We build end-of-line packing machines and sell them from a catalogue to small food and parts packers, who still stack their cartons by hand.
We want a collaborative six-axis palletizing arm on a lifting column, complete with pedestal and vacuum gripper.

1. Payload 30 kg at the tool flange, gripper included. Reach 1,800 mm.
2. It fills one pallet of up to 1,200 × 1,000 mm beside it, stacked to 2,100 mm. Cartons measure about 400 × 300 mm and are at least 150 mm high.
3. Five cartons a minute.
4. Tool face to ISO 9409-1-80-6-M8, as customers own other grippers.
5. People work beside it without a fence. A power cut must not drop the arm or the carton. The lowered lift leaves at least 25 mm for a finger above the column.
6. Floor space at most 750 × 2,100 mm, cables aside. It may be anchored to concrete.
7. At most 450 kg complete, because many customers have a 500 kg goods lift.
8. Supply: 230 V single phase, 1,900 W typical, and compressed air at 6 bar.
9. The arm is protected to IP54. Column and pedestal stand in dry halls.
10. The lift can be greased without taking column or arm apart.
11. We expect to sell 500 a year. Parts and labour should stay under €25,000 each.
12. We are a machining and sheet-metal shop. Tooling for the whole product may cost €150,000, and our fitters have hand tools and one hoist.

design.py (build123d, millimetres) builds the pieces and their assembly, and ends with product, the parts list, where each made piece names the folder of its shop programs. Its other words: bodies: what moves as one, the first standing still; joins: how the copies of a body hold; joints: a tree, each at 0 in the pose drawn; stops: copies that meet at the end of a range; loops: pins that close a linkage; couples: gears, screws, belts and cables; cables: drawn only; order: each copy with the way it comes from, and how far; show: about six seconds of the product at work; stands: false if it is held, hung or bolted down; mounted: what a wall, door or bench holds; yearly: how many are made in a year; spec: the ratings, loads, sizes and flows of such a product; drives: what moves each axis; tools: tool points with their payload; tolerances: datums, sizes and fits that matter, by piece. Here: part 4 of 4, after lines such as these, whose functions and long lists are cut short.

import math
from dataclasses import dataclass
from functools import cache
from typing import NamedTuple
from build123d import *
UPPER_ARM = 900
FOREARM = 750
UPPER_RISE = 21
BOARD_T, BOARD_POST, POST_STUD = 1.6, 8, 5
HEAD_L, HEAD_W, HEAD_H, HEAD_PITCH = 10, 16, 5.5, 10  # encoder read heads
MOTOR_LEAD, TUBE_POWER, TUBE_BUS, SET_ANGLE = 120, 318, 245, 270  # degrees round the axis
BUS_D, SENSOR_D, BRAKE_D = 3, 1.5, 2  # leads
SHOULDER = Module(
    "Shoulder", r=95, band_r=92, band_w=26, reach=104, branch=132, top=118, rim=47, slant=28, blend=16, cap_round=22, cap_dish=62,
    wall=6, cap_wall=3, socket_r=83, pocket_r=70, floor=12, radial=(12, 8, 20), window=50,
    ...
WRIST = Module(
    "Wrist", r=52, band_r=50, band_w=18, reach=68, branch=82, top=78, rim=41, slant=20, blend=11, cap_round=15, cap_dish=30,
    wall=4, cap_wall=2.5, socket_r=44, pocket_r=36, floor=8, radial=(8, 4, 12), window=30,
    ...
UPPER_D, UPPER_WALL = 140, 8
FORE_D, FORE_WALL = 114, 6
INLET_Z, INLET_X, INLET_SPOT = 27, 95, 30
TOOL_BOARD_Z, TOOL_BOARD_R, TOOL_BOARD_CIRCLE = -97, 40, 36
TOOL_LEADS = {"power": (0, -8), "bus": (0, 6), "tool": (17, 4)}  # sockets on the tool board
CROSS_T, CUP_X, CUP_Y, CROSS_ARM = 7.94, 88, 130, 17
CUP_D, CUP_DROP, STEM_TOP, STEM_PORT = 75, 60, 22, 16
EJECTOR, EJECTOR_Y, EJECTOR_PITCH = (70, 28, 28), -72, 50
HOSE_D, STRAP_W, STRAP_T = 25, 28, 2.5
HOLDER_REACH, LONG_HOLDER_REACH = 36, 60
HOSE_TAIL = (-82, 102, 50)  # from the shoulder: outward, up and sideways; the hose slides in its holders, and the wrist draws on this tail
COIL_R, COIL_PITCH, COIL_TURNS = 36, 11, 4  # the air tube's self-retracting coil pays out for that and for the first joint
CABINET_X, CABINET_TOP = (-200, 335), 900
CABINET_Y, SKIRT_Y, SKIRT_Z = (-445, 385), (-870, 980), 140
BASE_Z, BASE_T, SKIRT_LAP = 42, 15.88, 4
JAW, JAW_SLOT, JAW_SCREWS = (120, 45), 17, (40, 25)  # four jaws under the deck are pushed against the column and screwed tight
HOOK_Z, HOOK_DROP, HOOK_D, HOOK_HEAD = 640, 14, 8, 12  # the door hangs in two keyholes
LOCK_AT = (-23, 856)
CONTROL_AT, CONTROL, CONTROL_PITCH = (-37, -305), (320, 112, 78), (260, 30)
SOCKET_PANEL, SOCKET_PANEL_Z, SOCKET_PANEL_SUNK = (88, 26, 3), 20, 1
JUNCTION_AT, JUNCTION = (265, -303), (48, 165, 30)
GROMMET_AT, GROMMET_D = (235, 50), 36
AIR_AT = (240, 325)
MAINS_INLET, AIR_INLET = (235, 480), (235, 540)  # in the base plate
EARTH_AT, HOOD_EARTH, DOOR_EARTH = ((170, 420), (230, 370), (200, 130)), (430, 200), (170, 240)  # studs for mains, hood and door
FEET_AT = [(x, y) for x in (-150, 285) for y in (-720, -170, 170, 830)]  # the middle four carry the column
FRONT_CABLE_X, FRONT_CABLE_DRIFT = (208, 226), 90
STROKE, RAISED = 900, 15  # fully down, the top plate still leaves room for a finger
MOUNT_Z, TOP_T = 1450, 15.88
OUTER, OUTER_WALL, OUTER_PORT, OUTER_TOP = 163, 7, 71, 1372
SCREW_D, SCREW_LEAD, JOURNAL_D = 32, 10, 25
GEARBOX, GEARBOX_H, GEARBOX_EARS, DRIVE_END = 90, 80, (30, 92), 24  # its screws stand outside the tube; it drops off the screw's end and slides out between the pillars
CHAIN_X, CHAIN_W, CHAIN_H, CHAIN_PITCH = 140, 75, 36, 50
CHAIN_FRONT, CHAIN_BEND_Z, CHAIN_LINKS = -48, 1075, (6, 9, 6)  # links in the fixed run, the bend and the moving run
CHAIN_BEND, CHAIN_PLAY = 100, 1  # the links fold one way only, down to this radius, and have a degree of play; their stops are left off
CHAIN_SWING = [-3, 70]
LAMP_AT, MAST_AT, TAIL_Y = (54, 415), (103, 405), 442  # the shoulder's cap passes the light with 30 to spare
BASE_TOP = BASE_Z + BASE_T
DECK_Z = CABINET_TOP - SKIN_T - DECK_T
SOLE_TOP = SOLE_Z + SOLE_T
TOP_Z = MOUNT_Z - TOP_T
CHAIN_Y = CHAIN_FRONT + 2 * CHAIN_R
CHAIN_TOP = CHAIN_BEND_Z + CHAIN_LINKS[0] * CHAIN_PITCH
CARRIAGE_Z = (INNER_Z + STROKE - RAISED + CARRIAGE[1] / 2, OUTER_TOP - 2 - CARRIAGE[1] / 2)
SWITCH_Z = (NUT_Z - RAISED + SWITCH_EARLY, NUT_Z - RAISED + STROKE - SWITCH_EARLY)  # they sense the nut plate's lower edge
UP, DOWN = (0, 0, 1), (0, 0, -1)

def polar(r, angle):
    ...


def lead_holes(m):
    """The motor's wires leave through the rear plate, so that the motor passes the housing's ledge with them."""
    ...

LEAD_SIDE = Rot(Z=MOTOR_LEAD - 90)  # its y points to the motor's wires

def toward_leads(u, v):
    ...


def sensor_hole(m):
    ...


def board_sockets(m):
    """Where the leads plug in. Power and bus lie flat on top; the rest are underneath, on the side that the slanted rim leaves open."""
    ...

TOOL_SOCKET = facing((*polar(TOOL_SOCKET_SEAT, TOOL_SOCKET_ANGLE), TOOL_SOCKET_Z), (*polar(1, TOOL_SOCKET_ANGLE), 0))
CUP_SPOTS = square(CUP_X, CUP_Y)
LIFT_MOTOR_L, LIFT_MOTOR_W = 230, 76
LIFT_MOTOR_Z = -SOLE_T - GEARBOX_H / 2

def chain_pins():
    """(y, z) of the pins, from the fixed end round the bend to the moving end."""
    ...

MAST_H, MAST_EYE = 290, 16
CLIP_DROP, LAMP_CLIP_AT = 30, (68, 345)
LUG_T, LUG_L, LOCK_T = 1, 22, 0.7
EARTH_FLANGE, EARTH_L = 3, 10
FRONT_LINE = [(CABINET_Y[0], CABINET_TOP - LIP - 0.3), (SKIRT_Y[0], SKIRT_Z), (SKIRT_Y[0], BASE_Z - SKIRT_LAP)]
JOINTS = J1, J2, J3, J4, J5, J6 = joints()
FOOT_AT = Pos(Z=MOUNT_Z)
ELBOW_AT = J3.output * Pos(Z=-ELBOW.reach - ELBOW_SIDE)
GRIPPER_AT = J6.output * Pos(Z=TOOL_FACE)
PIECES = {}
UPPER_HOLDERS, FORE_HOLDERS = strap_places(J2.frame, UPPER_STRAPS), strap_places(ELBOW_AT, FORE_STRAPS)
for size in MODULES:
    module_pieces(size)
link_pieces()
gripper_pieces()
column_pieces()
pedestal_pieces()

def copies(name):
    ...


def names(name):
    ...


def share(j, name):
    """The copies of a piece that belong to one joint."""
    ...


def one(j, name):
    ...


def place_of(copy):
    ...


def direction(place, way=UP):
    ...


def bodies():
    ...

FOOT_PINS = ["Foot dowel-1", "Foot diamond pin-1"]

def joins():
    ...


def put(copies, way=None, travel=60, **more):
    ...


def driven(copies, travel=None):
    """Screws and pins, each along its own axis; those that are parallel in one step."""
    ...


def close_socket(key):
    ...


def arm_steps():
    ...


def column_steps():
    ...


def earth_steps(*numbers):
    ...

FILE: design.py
def order():
    right, left = (1, 0, 0), (-1, 0, 0)
    hood = [put("Right panel-1"), put(names("Door nut"), left, 10), *earth_steps(4), *(put(f"{name}-1", left) for name in ("Top cover", "Front panel", "Rear panel", "Left panel"))]
    door = [put("Door-1"), put(names("Door stud"), left, 10), *earth_steps(5), put("Door handle-1", right), *driven(names("Handle screw"))]
    gripper = [put("Gripper cross-1"), put("Gripper dowel-1", UP), put("@cup 1", DOWN), put("@cup 2", DOWN), put("@cup 3", DOWN), put("@cup 4", DOWN), put(names("Cup nut"), UP, 30),
               put("Ejector-1", UP), *driven(names("Ejector screw"))]
    feet = [{"group": f"foot {k}", "steps": [put(f"Levelling foot-{k}"), put(f"Foot lock nut-{k}", UP, 40)]} for k in range(1, len(FEET_AT) + 1)]
    jaws = [put(copy, path=[(0, 0, -30), (-500 if place_of(copy).position.X < -JAW_SCREWS[0] - 1 else 500, 0, 0)]) for name in ("Deck jaw", "Jaw washer", "Jaw screw") for copy in names(name)]
    groups = [*feet, {"group": "hood", "steps": hood}, {"group": "door", "steps": door}, *column_steps(), *arm_steps(),
              *({"group": f"cup {k}", "steps": [put([f"Cup stem-{k}", f"Suction cup-{k}"])]} for k in range(1, 5)), {"group": "gripper", "steps": gripper}]
    pedestal = [put("Base plate-1"), put(names("Frame post"), UP), put(names("Frame beam"), UP), *(put("@" + foot["group"], DOWN, 40) for foot in feet), put(names("Pillar"), UP),
                put(names("Gland"), UP), *earth_steps(1, 2, 3), put("@column", UP, 900), *driven(names("Pillar screw")),
                put(["Lift motor-1", "Lift sleeve-1"], path=[(0, 0, -DRIVE_END - 1), (0, 300, 0)]), *driven(names("Gearbox screw")), put("Limit switch-1", Y, 20),
                put("Deck-1", UP, 600), *driven(names("Deck screw")), *jaws,
                put("Air regulator-1", path=[(0, 0, -45), (200, 0, 0)]), put("@hood", UP, 1450), *driven(names("Skirt screw")), put("Column trim-1", in_place="wound"),
                put(names("Grease nipple")[:2], right, 20), put(names("Grease nipple")[2:4], left, 20), put("Limit switch-2", Y, 20), put("Panel nut-2", UP, 30),
                put("Key switch-1", right, 45), put("Panel nut-1", path=[(-40, 0, 0), (0, 0, -200), (100, 0, 0)]), put("Grommet-1", UP, 20), put(["Lift control-1", "Socket panel-1"], UP), put("Junction box-1", UP),
                *(put(copy, path=[(0, 0, -250), (560, 0, 0)]) for copy in names("Control screw")), put("@door", path=[(0, 0, HOOK_DROP), (60, 0, 0)]), *driven(names("Door screw"))]
    # The chain's links are sprung open over their studs. The foot goes down on a bead of sealant, inside its ring of screws.
    top = [put("Top plate-1", UP), *driven(names("Port screw")[4:]), put(names("Column dowel")[2:], UP, 30),
           put("Chain plate-1", (0, -1, 0)), *driven(names("Chain plate screw")), put("Chain anchor-1", Y), put("Chain hanger-1", DOWN),
           put("Plate bush-1", UP, 25), put("Cable clip-1", DOWN, 10), *(put(copy, in_place="opened") for copy in names("Chain link")),
           *driven(names("Chain screw") + names("Hanger screw")), put(FOOT_PINS, UP), put("Foot-1", UP), *driven(names("Foot screw")), put("Base socket-1", right, 20),
           put("@arm", UP), *close_socket("foot"), put(["Lamp base-1", "Green lamp-1", "Amber lamp-1", "Red lamp-1"], UP), put("Hose mast-1", UP), put(names("Stud nut"), DOWN, 20)]
    caps = [step for j in JOINTS for step in (put(one(j, "cap gasket"), direction(j.frame), 130), put(one(j, "cap"), direction(j.frame), 130),
                                                put(share(j, "cap washer"), direction(j.frame), 15), *driven(share(j, "cap screw")))]
    holders = names("Upper hose holder") + ["Forearm hose holder-1", "Long hose holder-1"]
    clamps = [*(put(copy, in_place="wound") for copy in names("Upper strap") + names("Forearm strap")), *(put(copy, direction(place_of(copy), right), 30) for copy in holders)]
    return [*groups, *pedestal, *top, *caps, put("Type plate-1", direction(J1.frame, (-1, 0, 0)), 20), put("@gripper", DOWN), *driven(names("Gripper screw")), *clamps]


# ---- Cables
BEND = 3.4  # a lead's bend radius, times its diameter
X, Y = (1, 0, 0), (0, 1, 0)


def via(body, place, *points):
    """Points (x, y, z, way) in a place's coordinates."""
    return [[body, (place * Pos(p[:3])).position, direction(place, p[3]).normalized()] for p in points]


def backward(points):
    return [[body, at, -way] for body, at, way in points[::-1]]


def cable(d, finish, through):
    return {"d": d, "finish": finish, "through": through}


def core(m, end, pole):
    """A lead at one of a board's sockets: its name, diameter, offset and height. pole: -1 or 1 for the power cores, 0 for the bus."""
    d, _, height = m.power[end] if pole else (BUS_D, 0, 5)
    return f"{end} {'power' if pole else 'bus'}", d, pole * (d / 2 + 0.1), m.board1 + height / 2


def through_tube(j, pole):
    """From the output flange up the cable tube to the board."""
    m = j.module
    name, d, offset, z = core(m, "tube", pole)
    mouth, bend = Vector(*board_sockets(m)[name]), BEND * d
    out = mouth.normalized()
    side = Vector(-out.Y, out.X) * offset
    rise = Vector(*polar(m.bore_d / 7 * (1 if pole else -1), TUBE_POWER)) + side
    turned_out = rise + out * bend
    return (via(j.output_body, j.frame, (rise.X, rise.Y, m.roller0 - m.floor, UP), (rise.X, rise.Y, m.roller1, UP))
            + via(j.case_body, j.frame, (rise.X, rise.Y, z - bend, UP), (turned_out.X, turned_out.Y, z, tuple(out)), (mouth.X + side.X, mouth.Y + side.Y, z, tuple(out))))


def to_branch(j, pole):
    """From the board over its edge, down beside the motor, and through the window into the branch."""
    m = j.module
    name, d, offset, z = core(m, "branch", pole)
    (x, y), bend = board_sockets(m)[name], BEND * d
    y, side = y + offset, offset if pole else m.power["branch"][0] + d
    duct = math.sqrt(m.duct_r ** 2 - y * y)
    return via(j.case_body, j.frame, (x, y, z, X), (duct, y, z - max(bend, duct - x), DOWN), (m.duct_r, side, m.window_z + bend - 4, DOWN), (m.duct_r + bend, side, m.window_z - 4, X))


def harness(pole, finish):
    """One lead, from the base socket through all joints to the tool board."""
    y, z = 3 * pole, 0 if pole else 6
    inlet = via("lift", FOOT_AT, (INLET_X - 12, y, INLET_Z + z - 2, (-1, 0, 0)), (40, y, INLET_Z + z - 2, (-1, 0, 0)))
    elbow = via("forearm", ELBOW_AT, (z, y, 70, DOWN), (80, y, z, X), (FOREARM - 160, y, z, X))
    x, y = TOOL_LEADS["power" if pole else "bus"]
    tool = via("tool", J6.output, (x + 2.5 * pole, y, TOOL_BOARD_Z + BOARD_T + 1, DOWN))
    onward, into = (lambda j: backward(through_tube(j, pole))), (lambda j: backward(to_branch(j, pole)))
    trunk = [inlet + through_tube(J1, pole), to_branch(J1, pole) + through_tube(J2, pole), to_branch(J2, pole) + into(J3)]
    beyond = [onward(J3) + elbow + into(J4), onward(J4) + into(J5), onward(J5) + into(J6), onward(J6) + tool]
    return [cable(core(m, "tube", pole)[1], finish, run) for m, runs in ((SHOULDER, trunk), (WRIST, beyond)) for run in runs]


def joint_leads(j):
    m, back = j.module, (0, -1, 0)
    at, under, (v, width, _) = board_sockets(m), m.board0 - 1, m.motor_socket
    run = lambda d, finish, place, *points: cable(d, finish, via(j.case_body, j.frame * place, *points))
    phases = [run(m.leads[0], "orange plastic", Location(), (*h.at[:2], m.stack1 + m.end_turn - 1, UP), (*h.at[:2], m.plate1 + 1, UP), (*toward_leads(k * (width - 9) / 3, v), under, UP))
              for k, h in zip((1, 0, -1), lead_holes(m))]
    u, bend = 0.3 * m.brake_r + 0.3 * (width - 18), BEND * BRAKE_D
    coil = math.sqrt(m.brake_r ** 2 - u * u)
    brake = run(BRAKE_D, "blue plastic", LEAD_SIDE, (u, coil, m.plate1 + 4, Y), (u, coil + bend, m.plate1 + 4 + bend, UP), (width / 2 + 5.5, v - 2, under, UP))
    (x, y), z = sensor_hole(m), m.board0 - SENSOR_D
    motor = run(SENSOR_D, "grey plastic", Location(), (x, -HEAD_W / 2, m.carrier0 - 3, back), (x, y, m.carrier0 + 2.5, UP), (*at["motor encoder"], z, back))
    output = run(SENSOR_D, "grey plastic", Location(), (m.head_x - 3, -HEAD_W / 2, m.carrier1 + HEAD_H - 1, back), (*at["output encoder"], z, (-0.3, -1, 0)))
    return [*phases, brake, motor, output]


def through_chain(dx):
    """From the top plate's hole down the chain, and out of its first link into a free loop."""
    links = PIECES["Chain link"].places
    points = [via(body, place, (x, 0, dx, (-1, 0, 0)))[0] for (place, body), x in (*((link, CHAIN_PITCH / 2) for link in links[::-1]), (links[0], -CHAIN_PITCH / 2))]
    return via("lift", Location(), (CHAIN_X + dx, CHAIN_Y, MOUNT_Z, DOWN)) + points


def bond(first, second, *points):
    """A wire between two earth lugs."""
    end = lambda k: via("frame", place_of(f"Earth lug-{k}"), (LUG_L, 0, 2.5, X))
    return cable(3, "#9bbf2a plastic", end(first) + via("frame", Location(), *points) + backward(end(second)))


TAIL_AT = J2.frame * Rot(Z=-UPPER_RISE) * Pos(HOSE_TAIL)


def air_coil():
    """From the hose's tail through the coil, which hangs behind the shoulder."""
    back, lead = (-1, 0, 0), COIL_PITCH / (2 * math.pi * COIL_R)
    turns = [(-COIL_PITCH * a / 360, *polar(COIL_R, a), (-lead, *polar(1, a + 90))) for a in range(0, 360 * COIL_TURNS + 1, 90)]
    return via("upper arm", TAIL_AT * Pos(-COIL_R, -COIL_R, COIL_R), (COIL_R, COIL_R, -COIL_R, back), *turns, (-COIL_PITCH * COIL_TURNS - COIL_R, COIL_R, COIL_R, back))


def outer_lines():
    here, back = Location(), (-1, 0, 0)
    eye = lambda body, place, d, reach: via(body, place, (d / 2 + reach, 0, 0, UP))
    hose = (via("upper arm", TAIL_AT, (0, 0, 0, X)) + via("upper arm", J2.frame, (70, 104, 50, (1, -0.05, 0.05)))
            + eye("upper arm", UPPER_HOLDERS[0], UPPER_D, HOLDER_REACH) + via("upper arm", J2.frame, (420, 72, 58, X))
            + eye("upper arm", UPPER_HOLDERS[1], UPPER_D, HOLDER_REACH) + via("upper arm", J2.frame, (UPPER_ARM - 10, 98, 10, (1, -0.1, -0.6)))
            + via("forearm", ELBOW_AT, (-5, 102, 70, (1, 0.15, -0.8))) + eye("forearm", FORE_HOLDERS[0], FORE_D, HOLDER_REACH) + via("forearm", ELBOW_AT, (330, 84, -18, X))
            + eye("forearm", FORE_HOLDERS[1], FORE_D, LONG_HOLDER_REACH) + via("forearm", ELBOW_AT, (660, 75, -70, (1, -0.8, -0.45)), (775, 8, -100, (1, 0, 0)))
            + via("tool", GRIPPER_AT, (EJECTOR[0] / 2 + 12, EJECTOR_Y, EJECTOR[2] / 2, (-1, 0, 0))))
    air = (air_coil() + via("lift", here, (MAST_AT[0] + MAST_EYE - COIL_R, MAST_AT[1] + COIL_R, MOUNT_Z + MAST_H - 24, X))
           + via("lift", here, (MAST_AT[0] + MAST_EYE, MAST_AT[1], MOUNT_Z + MAST_H - 30, (0, -1, 0)), (CHAIN_X + 70, CHAIN_Y + 55, MOUNT_Z + 150, DOWN)) + through_chain(8)
           + via("frame", here, (CHAIN_X + 95, CHAIN_FRONT + 15, CHAIN_TOP + 75, (1, 0.5, 0)), (AIR_AT[0] + 100, AIR_AT[1] - 40, 1230, DOWN), (*AIR_AT, DECK_Z + 34, DOWN)))
    supply = (via("lift", FOOT_AT, (INLET_X + 110, 0, INLET_Z, X), (265, 70, INLET_Z + 8, Y), (CHAIN_X + 20, CHAIN_Y - 50, 55, (-1, 1.3, 0))) + through_chain(-6)
              + via("frame", here, (CHAIN_X + 47, CHAIN_FRONT - 10, CHAIN_TOP + 78, X), (240, CHAIN_FRONT, CHAIN_TOP + 25, DOWN), (238, 0, 1020, DOWN), (285, 10, CABINET_TOP + 45, (1, 0.1, 0)),
                    (CABINET_X[1] + 110, 30, 760, (0.35, 0.1, -1)), (CABINET_X[1] + 150, 50, 120, DOWN), (CABINET_X[1] + 280, 90, 8, (1, 0.3, 0))))
    control_x, gx, gy = CONTROL_AT[0] + CONTROL[0] / 2 - SOCKET_PANEL_SUNK, *GROMMET_AT
    control = lambda dy: via("frame", here, (control_x, CONTROL_AT[1] + dy, CABINET_TOP + SOCKET_PANEL_Z, X), (control_x + 70, CONTROL_AT[1] + dy + 70, CABINET_TOP + 14, Y))
    inside = lambda dx, dy: via("frame", here, (gx + dx, gy - 45, CABINET_TOP + 42, Y), (gx + dx, gy + dy, CABINET_TOP, DOWN), (gx + dx, gy + dy, DECK_Z - 40, DOWN))
    through_base = lambda x, y: via("frame", here, (x, y, BASE_TOP + 60, DOWN), (x, y, BASE_Z, DOWN), (x + 45, y, 6, X), (CABINET_X[1] + 40, y, 6, X))
    motor_z, (ex, ey) = SOLE_TOP + LIFT_MOTOR_Z, EARTH_AT[0]
    lines = [cable(HOSE_D, "#4a4c50 plastic", hose), cable(10, "#e4e6df plastic", air), cable(14, "black rubber", supply),
             cable(8, "grey plastic", control(30) + inside(-8, 0) + via("frame", here, (160, 200, 220, DOWN), (LIFT_MOTOR_W / 2, 200, motor_z, back))),
             cable(8, "grey plastic", control(-30) + inside(8, 0) + through_base(*MAINS_INLET)),
             cable(3, "#9bbf2a plastic", control(-20) + inside(0, 0) + via("frame", here, (ex + 70, ey, 160, DOWN), (ex + LUG_L, ey, BASE_TOP + EARTH_FLANGE + 2.5, back))),
             bond(2, 4, (295, 350, 110, UP)), bond(3, 5, (250, 60, 90, (0, -1, 0)), (260, -200, 150, UP), (300, 40, 240, Y)),
             cable(4, "grey plastic", control(10) + inside(0, 8) + via("frame", here, (0, OUTER / 2 + 80, SWITCH_Z[0] + 60, DOWN), (0, OUTER / 2 + 36, SWITCH_Z[0], (0, -1, 0)))),
             cable(4, "grey plastic", control(-10) + inside(0, -8) + via("frame", here, (CABINET_X[1] - 75, LOCK_AT[0], LOCK_AT[1] - 25, UP), (CABINET_X[1] - 35, *LOCK_AT, X))),
             cable(4, "grey plastic", control(20) + via("frame", here, (205, 140, CABINET_TOP + 8, (-0.3, 1, 0)), (60, 170, CABINET_TOP + 8, back), (0, 160, 1000, UP), (0, OUTER / 2 + 36, SWITCH_Z[1], (0, -1, 0)))),
             cable(4, "grey plastic", via("lift", here, (*LAMP_AT, TOP_Z - 12, DOWN), (*LAMP_CLIP_AT, TOP_Z - CLIP_DROP, (0, -1, 0)), (LAMP_AT[0] + 40, CHAIN_Y + 60, TOP_Z - 50, (0.5, -1, 0))) + through_chain(-20)[1:]
                   + via("frame", here, (CHAIN_X + 20, CHAIN_FRONT - 25, CHAIN_TOP + 55, X), (200, CHAIN_FRONT - 20, 1250, DOWN)) + backward(control(0))),
             cable(8, "blue plastic", via("frame", here, (AIR_AT[0] + 26, AIR_AT[1], DECK_Z - 30, X), (AIR_AT[0] + 60, AIR_AT[1], DECK_Z - 80, DOWN)) + through_base(*AIR_INLET))]
    top, skirt = (Vector(0, *p) for p in FRONT_LINE[:2])
    slope, off = skirt - top + Vector(FRONT_CABLE_DRIFT, 0), Vector(0, -12, 5)
    down_front = lambda x, first: [*((*(Vector(x, 0) + top + off + slope * part), tuple(slope)) for part in (first, 1)), (x + FRONT_CABLE_DRIFT, SKIRT_Y[0] - 90, 4, (0, -1, 0))]
    (bus_x, stop_x), (jx, jy), y, z = FRONT_CABLE_X, JUNCTION_AT, CONTROL_AT[1] - 38, CABINET_TOP + JUNCTION[2] / 2
    runs = ([(control_x, y, z - 3, X), (bus_x, CABINET_Y[0] + 25, z, (0, -1, 0)), *down_front(bus_x, 0.07)],
            [(control_x, y, z + 10, X), (jx - JUNCTION[0] / 2, y, z, X)],
            [(jx, jy - JUNCTION[1] / 2, z, (0, -1, 0)), (jx - 8, CABINET_Y[0] - 8, z - 5, (-0.15, -1, -0.7)), *down_front(stop_x, 0.22)])
    lines += [cable(7, "#b9bcbe plastic", via("frame", here, *points)) for points in runs]
    return lines


def gripper_lines():
    lines = [cable(3, "black rubber", via("tool", J6.output, (*TOOL_LEADS["tool"], TOOL_BOARD_Z - 1, DOWN)) + via("tool", J6.output * TOOL_SOCKET, (0, 0, -19, UP), (0, 0, -12, UP))),
             cable(4, "black rubber", via("tool", J6.output * TOOL_SOCKET, (0, 0, 26, UP)) + via("tool", GRIPPER_AT, (92, 15, 22, (0, -1, 0)), (50, -42, 12, (-1, -0.3, 0)), (32, EJECTOR_Y + 14, 12, (0, -1, 0))))]
    for x, y in CUP_SPOTS:
        side, way = math.copysign(1, x), Vector(x, y).normalized()
        if y > 0:
            points = [(side * 25, EJECTOR_Y + 14, 4, Y), (side * 60, -15, 4, (0.15 * side, 1, 0)), (side * 58, 60, 9, (-0.1 * side, 1, 0))]
        else:
            points = [(side * 25, EJECTOR_Y - 14, STEM_PORT, (0, -1, 0)), (side * 48, -108, STEM_PORT, (side, -0.1, 0))]
        lines.append(cable(6, "#e4e6df plastic", via("tool", GRIPPER_AT, *points, (x - 8 * way.X, y - 8 * way.Y, STEM_PORT, tuple(way)))))
    return lines


def all_cables():
    chains = harness(1, "red plastic") + harness(-1, "black plastic") + harness(0, "green plastic")
    return chains + [lead for j in JOINTS for lead in joint_leads(j)] + outer_lines() + gripper_lines()


# ---- Axes
def axes():
    found = [{"name": "lift", "type": "slide", "on": "frame", "moves": "lift", "at": (0, 0, CARRIAGE_Z[0]), "axis": UP, "range": [-RAISED, STROKE - RAISED]},
             {"name": "lift screw", "type": "hinge", "on": "frame", "moves": "lift screw", "at": (0, 0, SOLE_TOP), "axis": UP}]
    for j in JOINTS:
        parent, child = (j.output_body, j.case_body) if j.module is SHOULDER else (j.case_body, j.output_body)
        line = {"type": "hinge", "at": (j.frame * Pos(Z=j.module.roller0)).position, "axis": direction(j.frame)}
        found += [{"name": j.name, "on": parent, "moves": child, "range": [-360, 360], **line}, {"name": f"{j.name} rotor", "on": j.case_body, "moves": f"{j.name} rotor", **line}]
    return found + chain_hinges()


def chain_folds(lift):
    """Each link's angle to the one before it. The loop rolls on by half the lift."""
    down, bend, _ = CHAIN_LINKS
    headings = [0, *(180 / bend * min(max(k + 0.5 - down + lift / 2 / CHAIN_PITCH, 0), bend) for k in range(sum(CHAIN_LINKS)))]
    return [b - a for a, b in zip(headings, headings[1:])]

def chain_hinges():
    links, pins = ["frame", *(body for _, body in PIECES["Chain link"].places)], chain_pins()
    most = round(2 * math.degrees(math.asin(CHAIN_PITCH / 2 / CHAIN_BEND)))
    return [{"name": links[k + 1], "type": "hinge", "on": links[k], "moves": links[k + 1], "at": (CHAIN_X, *pins[k]), "axis": X, "limp": True,
             "range": [-CHAIN_PLAY - fold, most + CHAIN_PLAY - fold] if k else CHAIN_SWING} for k, fold in enumerate(chain_folds(0))]


def couples():
    gears = [{"follows": f"{j.name} rotor", "drive": j.name, "ratio": j.module.ratio * (1 if j.module is SHOULDER else -1),
              "between": [one(j, "wave generator"), one(j, "flexspline")], "unit": True} for j in JOINTS]
    return [*gears, {"follows": "lift screw", "drive": "lift", "ratio": -360 / SCREW_LEAD, "between": ["Ball screw-1", "Ball nut-1"], "unit": True}]


def drives():
    arm = [{"joint": j.name, "by": [one(j, "stator"), one(j, "rotor")], "rated": j.module.rated, "peak": j.module.peak, "speed": j.speed, "brake": True} for j in JOINTS]
    return [{"joint": "lift", "by": ["Lift motor-1", "Lift sleeve-1"], "rated": 3500, "peak": 7000, "speed": 100, "brake": True}, *arm]


def cup_point(x, z):
    return (place_of("Cup stem-1") * Pos(x, 0, z)).position


def pose(lift, base, shoulder, elbow, spin, tip=0):
    """Wrist 1 keeps the gripper level."""
    chain = {f"chain link {k + 1}": now - drawn for k, (now, drawn) in enumerate(zip(chain_folds(lift), chain_folds(0))) if k not in (0, CHAIN_LINKS[0] + 2)}
    return {"lift": lift, "base": base, "shoulder": shoulder, "elbow": elbow, "wrist 1": shoulder + elbow, "wrist 2": tip, "wrist 3": spin, **chain}


if __name__ == "__main__":
    assembly = Compound(children=[
        *copies("Shoulder housing"),  # Shoulder housing
        *copies("Shoulder cap"),  # Shoulder cap
        *copies("Shoulder cap gasket"),  # Shoulder cap gasket
        *copies("Shoulder band"),  # Shoulder band
        *copies("Shoulder white band"),  # Shoulder white band
        *copies("Shoulder output flange"),  # Shoulder output flange
        *copies("Shoulder cable tube"),  # Shoulder cable tube
        *copies("Shoulder gear spacer"),  # Shoulder gear spacer
        *copies("Shoulder motor case"),  # Shoulder motor case
        *copies("Shoulder rotor shaft"),  # Shoulder rotor shaft
        *copies("Shoulder rear plate"),  # Shoulder rear plate
        *copies("Shoulder encoder carrier"),  # Shoulder encoder carrier
        *copies("Shoulder drive board"),  # Shoulder drive board
        *copies("Shoulder circular spline"),  # Shoulder circular spline
        *copies("Shoulder flexspline"),  # Shoulder flexspline
        *copies("Shoulder wave generator"),  # Shoulder wave generator
        *copies("Shoulder roller outer ring"),  # Shoulder roller outer ring
        *copies("Shoulder roller inner ring"),  # Shoulder roller inner ring
        *copies("Shoulder stator"),  # Shoulder stator
        *copies("Shoulder rotor"),  # Shoulder rotor
        *copies("Shoulder bearing outer ring"),  # Shoulder bearing outer ring
        *copies("Shoulder bearing inner ring"),  # Shoulder bearing inner ring
        *copies("Shoulder wave washer"),  # Shoulder wave washer
        *copies("Shoulder brake body"),  # Shoulder brake body
        *copies("Shoulder brake hub"),  # Shoulder brake hub
        *copies("Shoulder brake disc"),  # Shoulder brake disc
        *copies("Shoulder motor encoder ring"),  # Shoulder motor encoder ring
        *copies("Shoulder motor encoder head"),  # Shoulder motor encoder head
        *copies("Shoulder output encoder ring"),  # Shoulder output encoder ring
        *copies("Shoulder output encoder head"),  # Shoulder output encoder head
        *copies("Shoulder output seal"),  # Shoulder output seal
        *copies("Shoulder rotor seal"),  # Shoulder rotor seal
        *copies("Shoulder lead bush"),  # Shoulder lead bush
        *copies("Shoulder tube seal"),  # Shoulder tube seal
        *copies("Shoulder tube bearing outer ring"),  # Shoulder tube bearing outer ring
        *copies("Shoulder tube bearing inner ring"),  # Shoulder tube bearing inner ring
        *copies("Shoulder case ring"),  # Shoulder case ring
        *copies("Shoulder shaft ring"),  # Shoulder shaft ring
        *copies("Shoulder gap pad"),  # Shoulder gap pad
        *copies("Shoulder board post"),  # Shoulder board post
        *copies("Shoulder cap post"),  # Shoulder cap post
        *copies("Shoulder socket ring"),  # Shoulder socket ring
        *copies("Shoulder cap washer"),  # Shoulder cap washer
        *copies("Shoulder socket screw"),  # Shoulder socket screw
        *copies("Shoulder gear screw"),  # Shoulder gear screw
        *copies("Shoulder race screw"),  # Shoulder race screw
        *copies("Shoulder cup screw"),  # Shoulder cup screw
        *copies("Shoulder plate screw"),  # Shoulder plate screw
        *copies("Shoulder brake screw"),  # Shoulder brake screw
        *copies("Shoulder encoder screw"),  # Shoulder encoder screw
        *copies("Shoulder motor ring screw"),  # Shoulder motor ring screw
        *copies("Shoulder output ring screw"),  # Shoulder output ring screw
        *copies("Shoulder cap screw"),  # Shoulder cap screw
        *copies("Elbow housing"),  # Elbow housing
        *copies("Elbow cap"),  # Elbow cap
        *copies("Elbow cap gasket"),  # Elbow cap gasket
        *copies("Elbow band"),  # Elbow band
        *copies("Elbow white band"),  # Elbow white band
        *copies("Elbow output flange"),  # Elbow output flange
        *copies("Elbow cable tube"),  # Elbow cable tube
        *copies("Elbow gear spacer"),  # Elbow gear spacer
        *copies("Elbow motor case"),  # Elbow motor case
        *copies("Elbow rotor shaft"),  # Elbow rotor shaft
        *copies("Elbow rear plate"),  # Elbow rear plate
        *copies("Elbow encoder carrier"),  # Elbow encoder carrier
        *copies("Elbow drive board"),  # Elbow drive board
        *copies("Elbow circular spline"),  # Elbow circular spline
        *copies("Elbow flexspline"),  # Elbow flexspline
        *copies("Elbow wave generator"),  # Elbow wave generator
        *copies("Elbow roller outer ring"),  # Elbow roller outer ring
        *copies("Elbow roller inner ring"),  # Elbow roller inner ring
        *copies("Elbow stator"),  # Elbow stator
        *copies("Elbow rotor"),  # Elbow rotor
        *copies("Elbow bearing outer ring"),  # Elbow bearing outer ring
        *copies("Elbow bearing inner ring"),  # Elbow bearing inner ring
        *copies("Elbow wave washer"),  # Elbow wave washer
        *copies("Elbow brake body"),  # Elbow brake body
        *copies("Elbow brake hub"),  # Elbow brake hub
        *copies("Elbow brake disc"),  # Elbow brake disc
        *copies("Elbow motor encoder ring"),  # Elbow motor encoder ring
        *copies("Elbow motor encoder head"),  # Elbow motor encoder head
        *copies("Elbow output encoder ring"),  # Elbow output encoder ring
        *copies("Elbow output encoder head"),  # Elbow output encoder head
        *copies("Elbow output seal"),  # Elbow output seal
        *copies("Elbow rotor seal"),  # Elbow rotor seal
        *copies("Elbow lead bush"),  # Elbow lead bush
        *copies("Elbow tube seal"),  # Elbow tube seal
        *copies("Elbow tube bearing outer ring"),  # Elbow tube bearing outer ring
        *copies("Elbow tube bearing inner ring"),  # Elbow tube bearing inner ring
        *copies("Elbow case ring"),  # Elbow case ring
        *copies("Elbow shaft ring"),  # Elbow shaft ring
        *copies("Elbow gap pad"),  # Elbow gap pad
        *copies("Elbow board post"),  # Elbow board post
        *copies("Elbow cap post"),  # Elbow cap post
        *copies("Elbow socket ring"),  # Elbow socket ring
        *copies("Elbow cap washer"),  # Elbow cap washer
        *copies("Elbow socket screw"),  # Elbow socket screw
        *copies("Elbow gear screw"),  # Elbow gear screw
        *copies("Elbow race screw"),  # Elbow race screw
        *copies("Elbow cup screw"),  # Elbow cup screw
        *copies("Elbow plate screw"),  # Elbow plate screw
        *copies("Elbow brake screw"),  # Elbow brake screw
        *copies("Elbow encoder screw"),  # Elbow encoder screw
        *copies("Elbow motor ring screw"),  # Elbow motor ring screw
        *copies("Elbow output ring screw"),  # Elbow output ring screw
        *copies("Elbow cap screw"),  # Elbow cap screw
        *copies("Wrist housing"),  # Wrist housing
        *copies("Wrist cap"),  # Wrist cap
        *copies("Wrist cap gasket"),  # Wrist cap gasket
        *copies("Wrist band"),  # Wrist band
        *copies("Wrist white band"),  # Wrist white band
        *copies("Wrist output flange"),  # Wrist output flange
        *copies("Wrist cable tube"),  # Wrist cable tube
        *copies("Wrist gear spacer"),  # Wrist gear spacer
        *copies("Wrist motor case"),  # Wrist motor case
        *copies("Wrist rotor shaft"),  # Wrist rotor shaft
        *copies("Wrist rear plate"),  # Wrist rear plate
        *copies("Wrist encoder carrier"),  # Wrist encoder carrier
        *copies("Wrist drive board"),  # Wrist drive board
        *copies("Wrist circular spline"),  # Wrist circular spline
        *copies("Wrist flexspline"),  # Wrist flexspline
        *copies("Wrist wave generator"),  # Wrist wave generator
        *copies("Wrist roller outer ring"),  # Wrist roller outer ring
        *copies("Wrist roller inner ring"),  # Wrist roller inner ring
        *copies("Wrist stator"),  # Wrist stator
        *copies("Wrist rotor"),  # Wrist rotor
        *copies("Wrist bearing outer ring"),  # Wrist bearing outer ring
        *copies("Wrist bearing inner ring"),  # Wrist bearing inner ring
        *copies("Wrist wave washer"),  # Wrist wave washer
        *copies("Wrist brake body"),  # Wrist brake body
        *copies("Wrist brake hub"),  # Wrist brake hub
        *copies("Wrist brake disc"),  # Wrist brake disc
        *copies("Wrist motor encoder ring"),  # Wrist motor encoder ring
        *copies("Wrist motor encoder head"),  # Wrist motor encoder head
        *copies("Wrist output encoder ring"),  # Wrist output encoder ring
        *copies("Wrist output encoder head"),  # Wrist output encoder head
        *copies("Wrist output seal"),  # Wrist output seal
        *copies("Wrist rotor seal"),  # Wrist rotor seal
        *copies("Wrist lead bush"),  # Wrist lead bush
        *copies("Wrist tube seal"),  # Wrist tube seal
        *copies("Wrist tube bearing outer ring"),  # Wrist tube bearing outer ring
        *copies("Wrist tube bearing inner ring"),  # Wrist tube bearing inner ring
        *copies("Wrist case ring"),  # Wrist case ring
        *copies("Wrist shaft ring"),  # Wrist shaft ring
        *copies("Wrist gap pad"),  # Wrist gap pad
        *copies("Wrist board post"),  # Wrist board post
        *copies("Wrist cap post"),  # Wrist cap post
        *copies("Wrist socket ring"),  # Wrist socket ring
        *copies("Wrist cap washer"),  # Wrist cap washer
        *copies("Wrist socket screw"),  # Wrist socket screw
        *copies("Wrist gear screw"),  # Wrist gear screw
        *copies("Wrist race screw"),  # Wrist race screw
        *copies("Wrist cup screw"),  # Wrist cup screw
        *copies("Wrist plate screw"),  # Wrist plate screw
        *copies("Wrist brake screw"),  # Wrist brake screw
        *copies("Wrist encoder screw"),  # Wrist encoder screw
        *copies("Wrist motor ring screw"),  # Wrist motor ring screw
        *copies("Wrist output ring screw"),  # Wrist output ring screw
        *copies("Wrist cap screw"),  # Wrist cap screw
        *copies("Cable holder"),  # Cable holder
        *copies("Holder screw"),  # Holder screw
        *copies("Holder nut"),  # Holder nut
        *copies("Type plate"),  # Type plate
        *copies("Foot"),  # Foot
        *copies("Foot screw"),  # Foot screw
        *copies("Foot dowel"),  # Foot dowel
        *copies("Foot diamond pin"),  # Foot diamond pin
        *copies("Base socket"),  # Base socket
        *copies("Shoulder collar"),  # Shoulder collar
        *copies("Upper arm tube"),  # Upper arm tube
        *copies("Elbow collar"),  # Elbow collar
        *copies("Elbow piece"),  # Elbow piece
        *copies("Forearm tube"),  # Forearm tube
        *copies("Wrist cone"),  # Wrist cone
        *copies("Tube pin"),  # Tube pin
        *copies("Tool flange"),  # Tool flange
        *copies("Light ring"),  # Light ring
        *copies("Tool board"),  # Tool board
        *copies("Tool board screw"),  # Tool board screw
        *copies("Tool socket"),  # Tool socket
        *copies("Gripper cross"),  # Gripper cross
        *copies("Gripper screw"),  # Gripper screw
        *copies("Gripper dowel"),  # Gripper dowel
        *copies("Cup stem"),  # Cup stem
        *copies("Suction cup"),  # Suction cup
        *copies("Cup nut"),  # Cup nut
        *copies("Ejector"),  # Ejector
        *copies("Ejector screw"),  # Ejector screw
        *copies("Upper strap"),  # Upper strap
        *copies("Upper hose holder"),  # Upper hose holder
        *copies("Forearm strap"),  # Forearm strap
        *copies("Forearm hose holder"),  # Forearm hose holder
        *copies("Long hose holder"),  # Long hose holder
        *copies("Pillar"),  # Pillar
        *copies("Column sole"),  # Column sole
        *copies("Pillar screw"),  # Pillar screw
        *copies("Sole screw"),  # Sole screw
        *copies("Outer tube"),  # Outer tube
        *copies("Inner tube"),  # Inner tube
        *copies("Column dowel"),  # Column dowel
        *copies("Rail"),  # Rail
        *copies("Rail bed"),  # Rail bed
        *copies("Carriage"),  # Carriage
        *copies("Carriage bed"),  # Carriage bed
        *copies("Rail screw"),  # Rail screw
        *copies("Carriage screw"),  # Carriage screw
        *copies("Grease nipple"),  # Grease nipple
        *copies("Nut plate"),  # Nut plate
        *copies("Port screw"),  # Port screw
        *copies("Ball screw"),  # Ball screw
        *copies("Ball nut"),  # Ball nut
        *copies("Nut screw"),  # Nut screw
        *copies("Support housing"),  # Support housing
        *copies("Support ring"),  # Support ring
        *copies("Bearing nut"),  # Bearing nut
        *copies("Support screw"),  # Support screw
        *copies("Lift buffer"),  # Lift buffer
        *copies("Lift motor"),  # Lift motor
        *copies("Lift sleeve"),  # Lift sleeve
        *copies("Gearbox screw"),  # Gearbox screw
        *copies("Limit switch"),  # Limit switch
        *copies("Column lid"),  # Column lid
        *copies("Lid screw"),  # Lid screw
        *copies("Wiper"),  # Wiper
        *copies("Top plate"),  # Top plate
        *copies("Chain plate"),  # Chain plate
        *copies("Chain plate screw"),  # Chain plate screw
        *copies("Chain anchor"),  # Chain anchor
        *copies("Chain link"),  # Chain link
        *copies("Chain hanger"),  # Chain hanger
        *copies("Chain screw"),  # Chain screw
        *copies("Hanger screw"),  # Hanger screw
        *copies("Lamp base"),  # Lamp base
        *copies("Green lamp"),  # Green lamp
        *copies("Amber lamp"),  # Amber lamp
        *copies("Red lamp"),  # Red lamp
        *copies("Hose mast"),  # Hose mast
        *copies("Stud nut"),  # Stud nut
        *copies("Plate bush"),  # Plate bush
        *copies("Cable clip"),  # Cable clip
        *copies("Base plate"),  # Base plate
        *copies("Levelling foot"),  # Levelling foot
        *copies("Foot lock nut"),  # Foot lock nut
        *copies("Gland"),  # Gland
        *copies("Earth stud"),  # Earth stud
        *copies("Earth lug"),  # Earth lug
        *copies("Earth lock washer"),  # Earth lock washer
        *copies("Earth nut"),  # Earth nut
        *copies("Frame post"),  # Frame post
        *copies("Frame beam"),  # Frame beam
        *copies("Deck"),  # Deck
        *copies("Deck screw"),  # Deck screw
        *copies("Deck jaw"),  # Deck jaw
        *copies("Jaw washer"),  # Jaw washer
        *copies("Jaw screw"),  # Jaw screw
        *copies("Column trim"),  # Column trim
        *copies("Top cover"),  # Top cover
        *copies("Front panel"),  # Front panel
        *copies("Rear panel"),  # Rear panel
        *copies("Left panel"),  # Left panel
        *copies("Right panel"),  # Right panel
        *copies("Door"),  # Door
        *copies("Skirt screw"),  # Skirt screw
        *copies("Door screw"),  # Door screw
        *copies("Door nut"),  # Door nut
        *copies("Door stud"),  # Door stud
        *copies("Door handle"),  # Door handle
        *copies("Handle screw"),  # Handle screw
        *copies("Key switch"),  # Key switch
        *copies("Panel nut"),  # Panel nut
        *copies("Lift control"),  # Lift control
        *copies("Socket panel"),  # Socket panel
        *copies("Junction box"),  # Junction box
        *copies("Control screw"),  # Control screw
        *copies("Grommet"),  # Grommet
        *copies("Air regulator"),  # Air regulator
    ])

product = {
    "name": "Palletizing cobot, 30 kg, on a lifting column",
    "yearly": 500,
    "pieces": {name: p.facts for name, p in PIECES.items()},
    "bodies": bodies(),
    "joins": joins(),
    # Each joint can turn 360 degrees either way, but not in every pose: the controller's zones keep the arm off itself, the top plate and the pedestal, and spare the outer hose.
    "joints": axes(),
    "stops": [{"joint": "lift", "at": -RAISED, "between": ["Ball nut-1", "Lift buffer-1"]}, {"joint": "lift", "at": STROKE - RAISED, "between": ["Nut plate-1", "Carriage-1"]}],
    "couples": couples(),
    "drives": drives(),
    "tools": [{"on": "Tool flange-1", "at": GRIPPER_AT.position, "payload_kg": 30}],
    "loops": [{"between": [f"chain link {sum(CHAIN_LINKS)}", "lift"], "at": (CHAIN_X, *chain_pins()[-1]), "axis": X}],
    # 48 V bus, from the controller in its own cabinet: 21 A typical, held to 60 A by its power limit, fused there at 63 A. Its two-channel stop circuit cuts this bus.
    #   Black cable to the base socket, then a red and a black core from board to board: 10 mm2 as far as J3, and 2.5 mm2 behind the 30 A fuse on J3's board (the wrists share 20 A).
    #   EtherCAT takes the green lead beside them, and enters each board at its port 0: from the cable tube at J1 and J2, from the branch at J3 to J6.
    #   Motors (three orange wires), each on its joint's three-phase bridge, in A rms: J1 and J2 59 rated and 79 peak on 10 mm2, J3 31 and 40 on 4 mm2, J4 to J6 10 and 15 on 1 mm2.
    #   At top speed they make 38 V between phases, peak. Rated torque and top speed together would pass the bus limit at J1 and J2, so the controller slows a fully loaded arm.
    #   Brakes (blue), 24 V 0.4 A, each on its board's pulsed low-side switch; they close when the bus falls.
    # 12 V 0.5 A, 5 V 0.3 A and 3.3 V 0.3 A, made on each drive board: gate drivers, logic, and both encoders (grey), each absolute and on its own RS-485 port.
    # 24 V 1 A, made on the tool board: light ring, and the ejector's valve and vacuum switch through the tool socket; without current the vacuum stays on.
    # 230 V 4 A, from the mains through a gland to the lift control, with an earth wire to the base plate and bonds from there to hood and door: lift motor with brake and encoder, 10 A peak.
    #   Two pale cables down the front bring the lift control its EtherCAT and, through the junction box, the two stop channels, which take the motor's torque away.
    # 24 V 1 A, from the lift control: two limit switches, key switch and stack light.
    # Air, 6 bar: regulator, white tube through the chain, by its coil and on inside the hose, ejector, and four tubes to the cups.
    # Each lead but the motor wires and power cores is one cord for all its cores, and all end at their sockets without plugs of their own
    "cables": all_cables(),
    "order": order(),
    "tolerances": {"together": [["Outer tube", "Column sole"], ["Inner tube", "Top plate"]]},
    "show": [{"move": pose(110, 0, 20, -4, 0), "seconds": 1.1},
             {"move": pose(330, 100, 20, 12, -130, 12), "seconds": 2.2},
             {"move": pose(460, 135, 18, 20, -180), "seconds": 1.3},
             {"move": pose(460, 135, 4, 26, -180), "seconds": 0.7},
             {"move": pose(400, 90, 24, 6, -110, -12), "seconds": 0.8}],
    # The arm's moment would tip the pedestal, so each foot is anchored to the floor; the anchors are left out
    "stands": False,
    "mounted": names("Levelling foot"),
    # The power is the arm's typical 1,000 W and the lift's 900.
    # IP54 is the arm's; column and pedestal are for dry rooms, and the cups' 0.8 bar is a vacuum
    "spec": {"grams": 93000 + 340000, "volts": 230, "watts": 1000 + 900, "ip": 54, "mates": [["Tool flange-1", "PCD 80"]],
             "flows": [{"of": "air", "bar": 0.8, "in": cup_point(0, 5 - CUP_DROP), "out": cup_point(6, CROSS_T + STEM_PORT), "bore": 5}]},
}
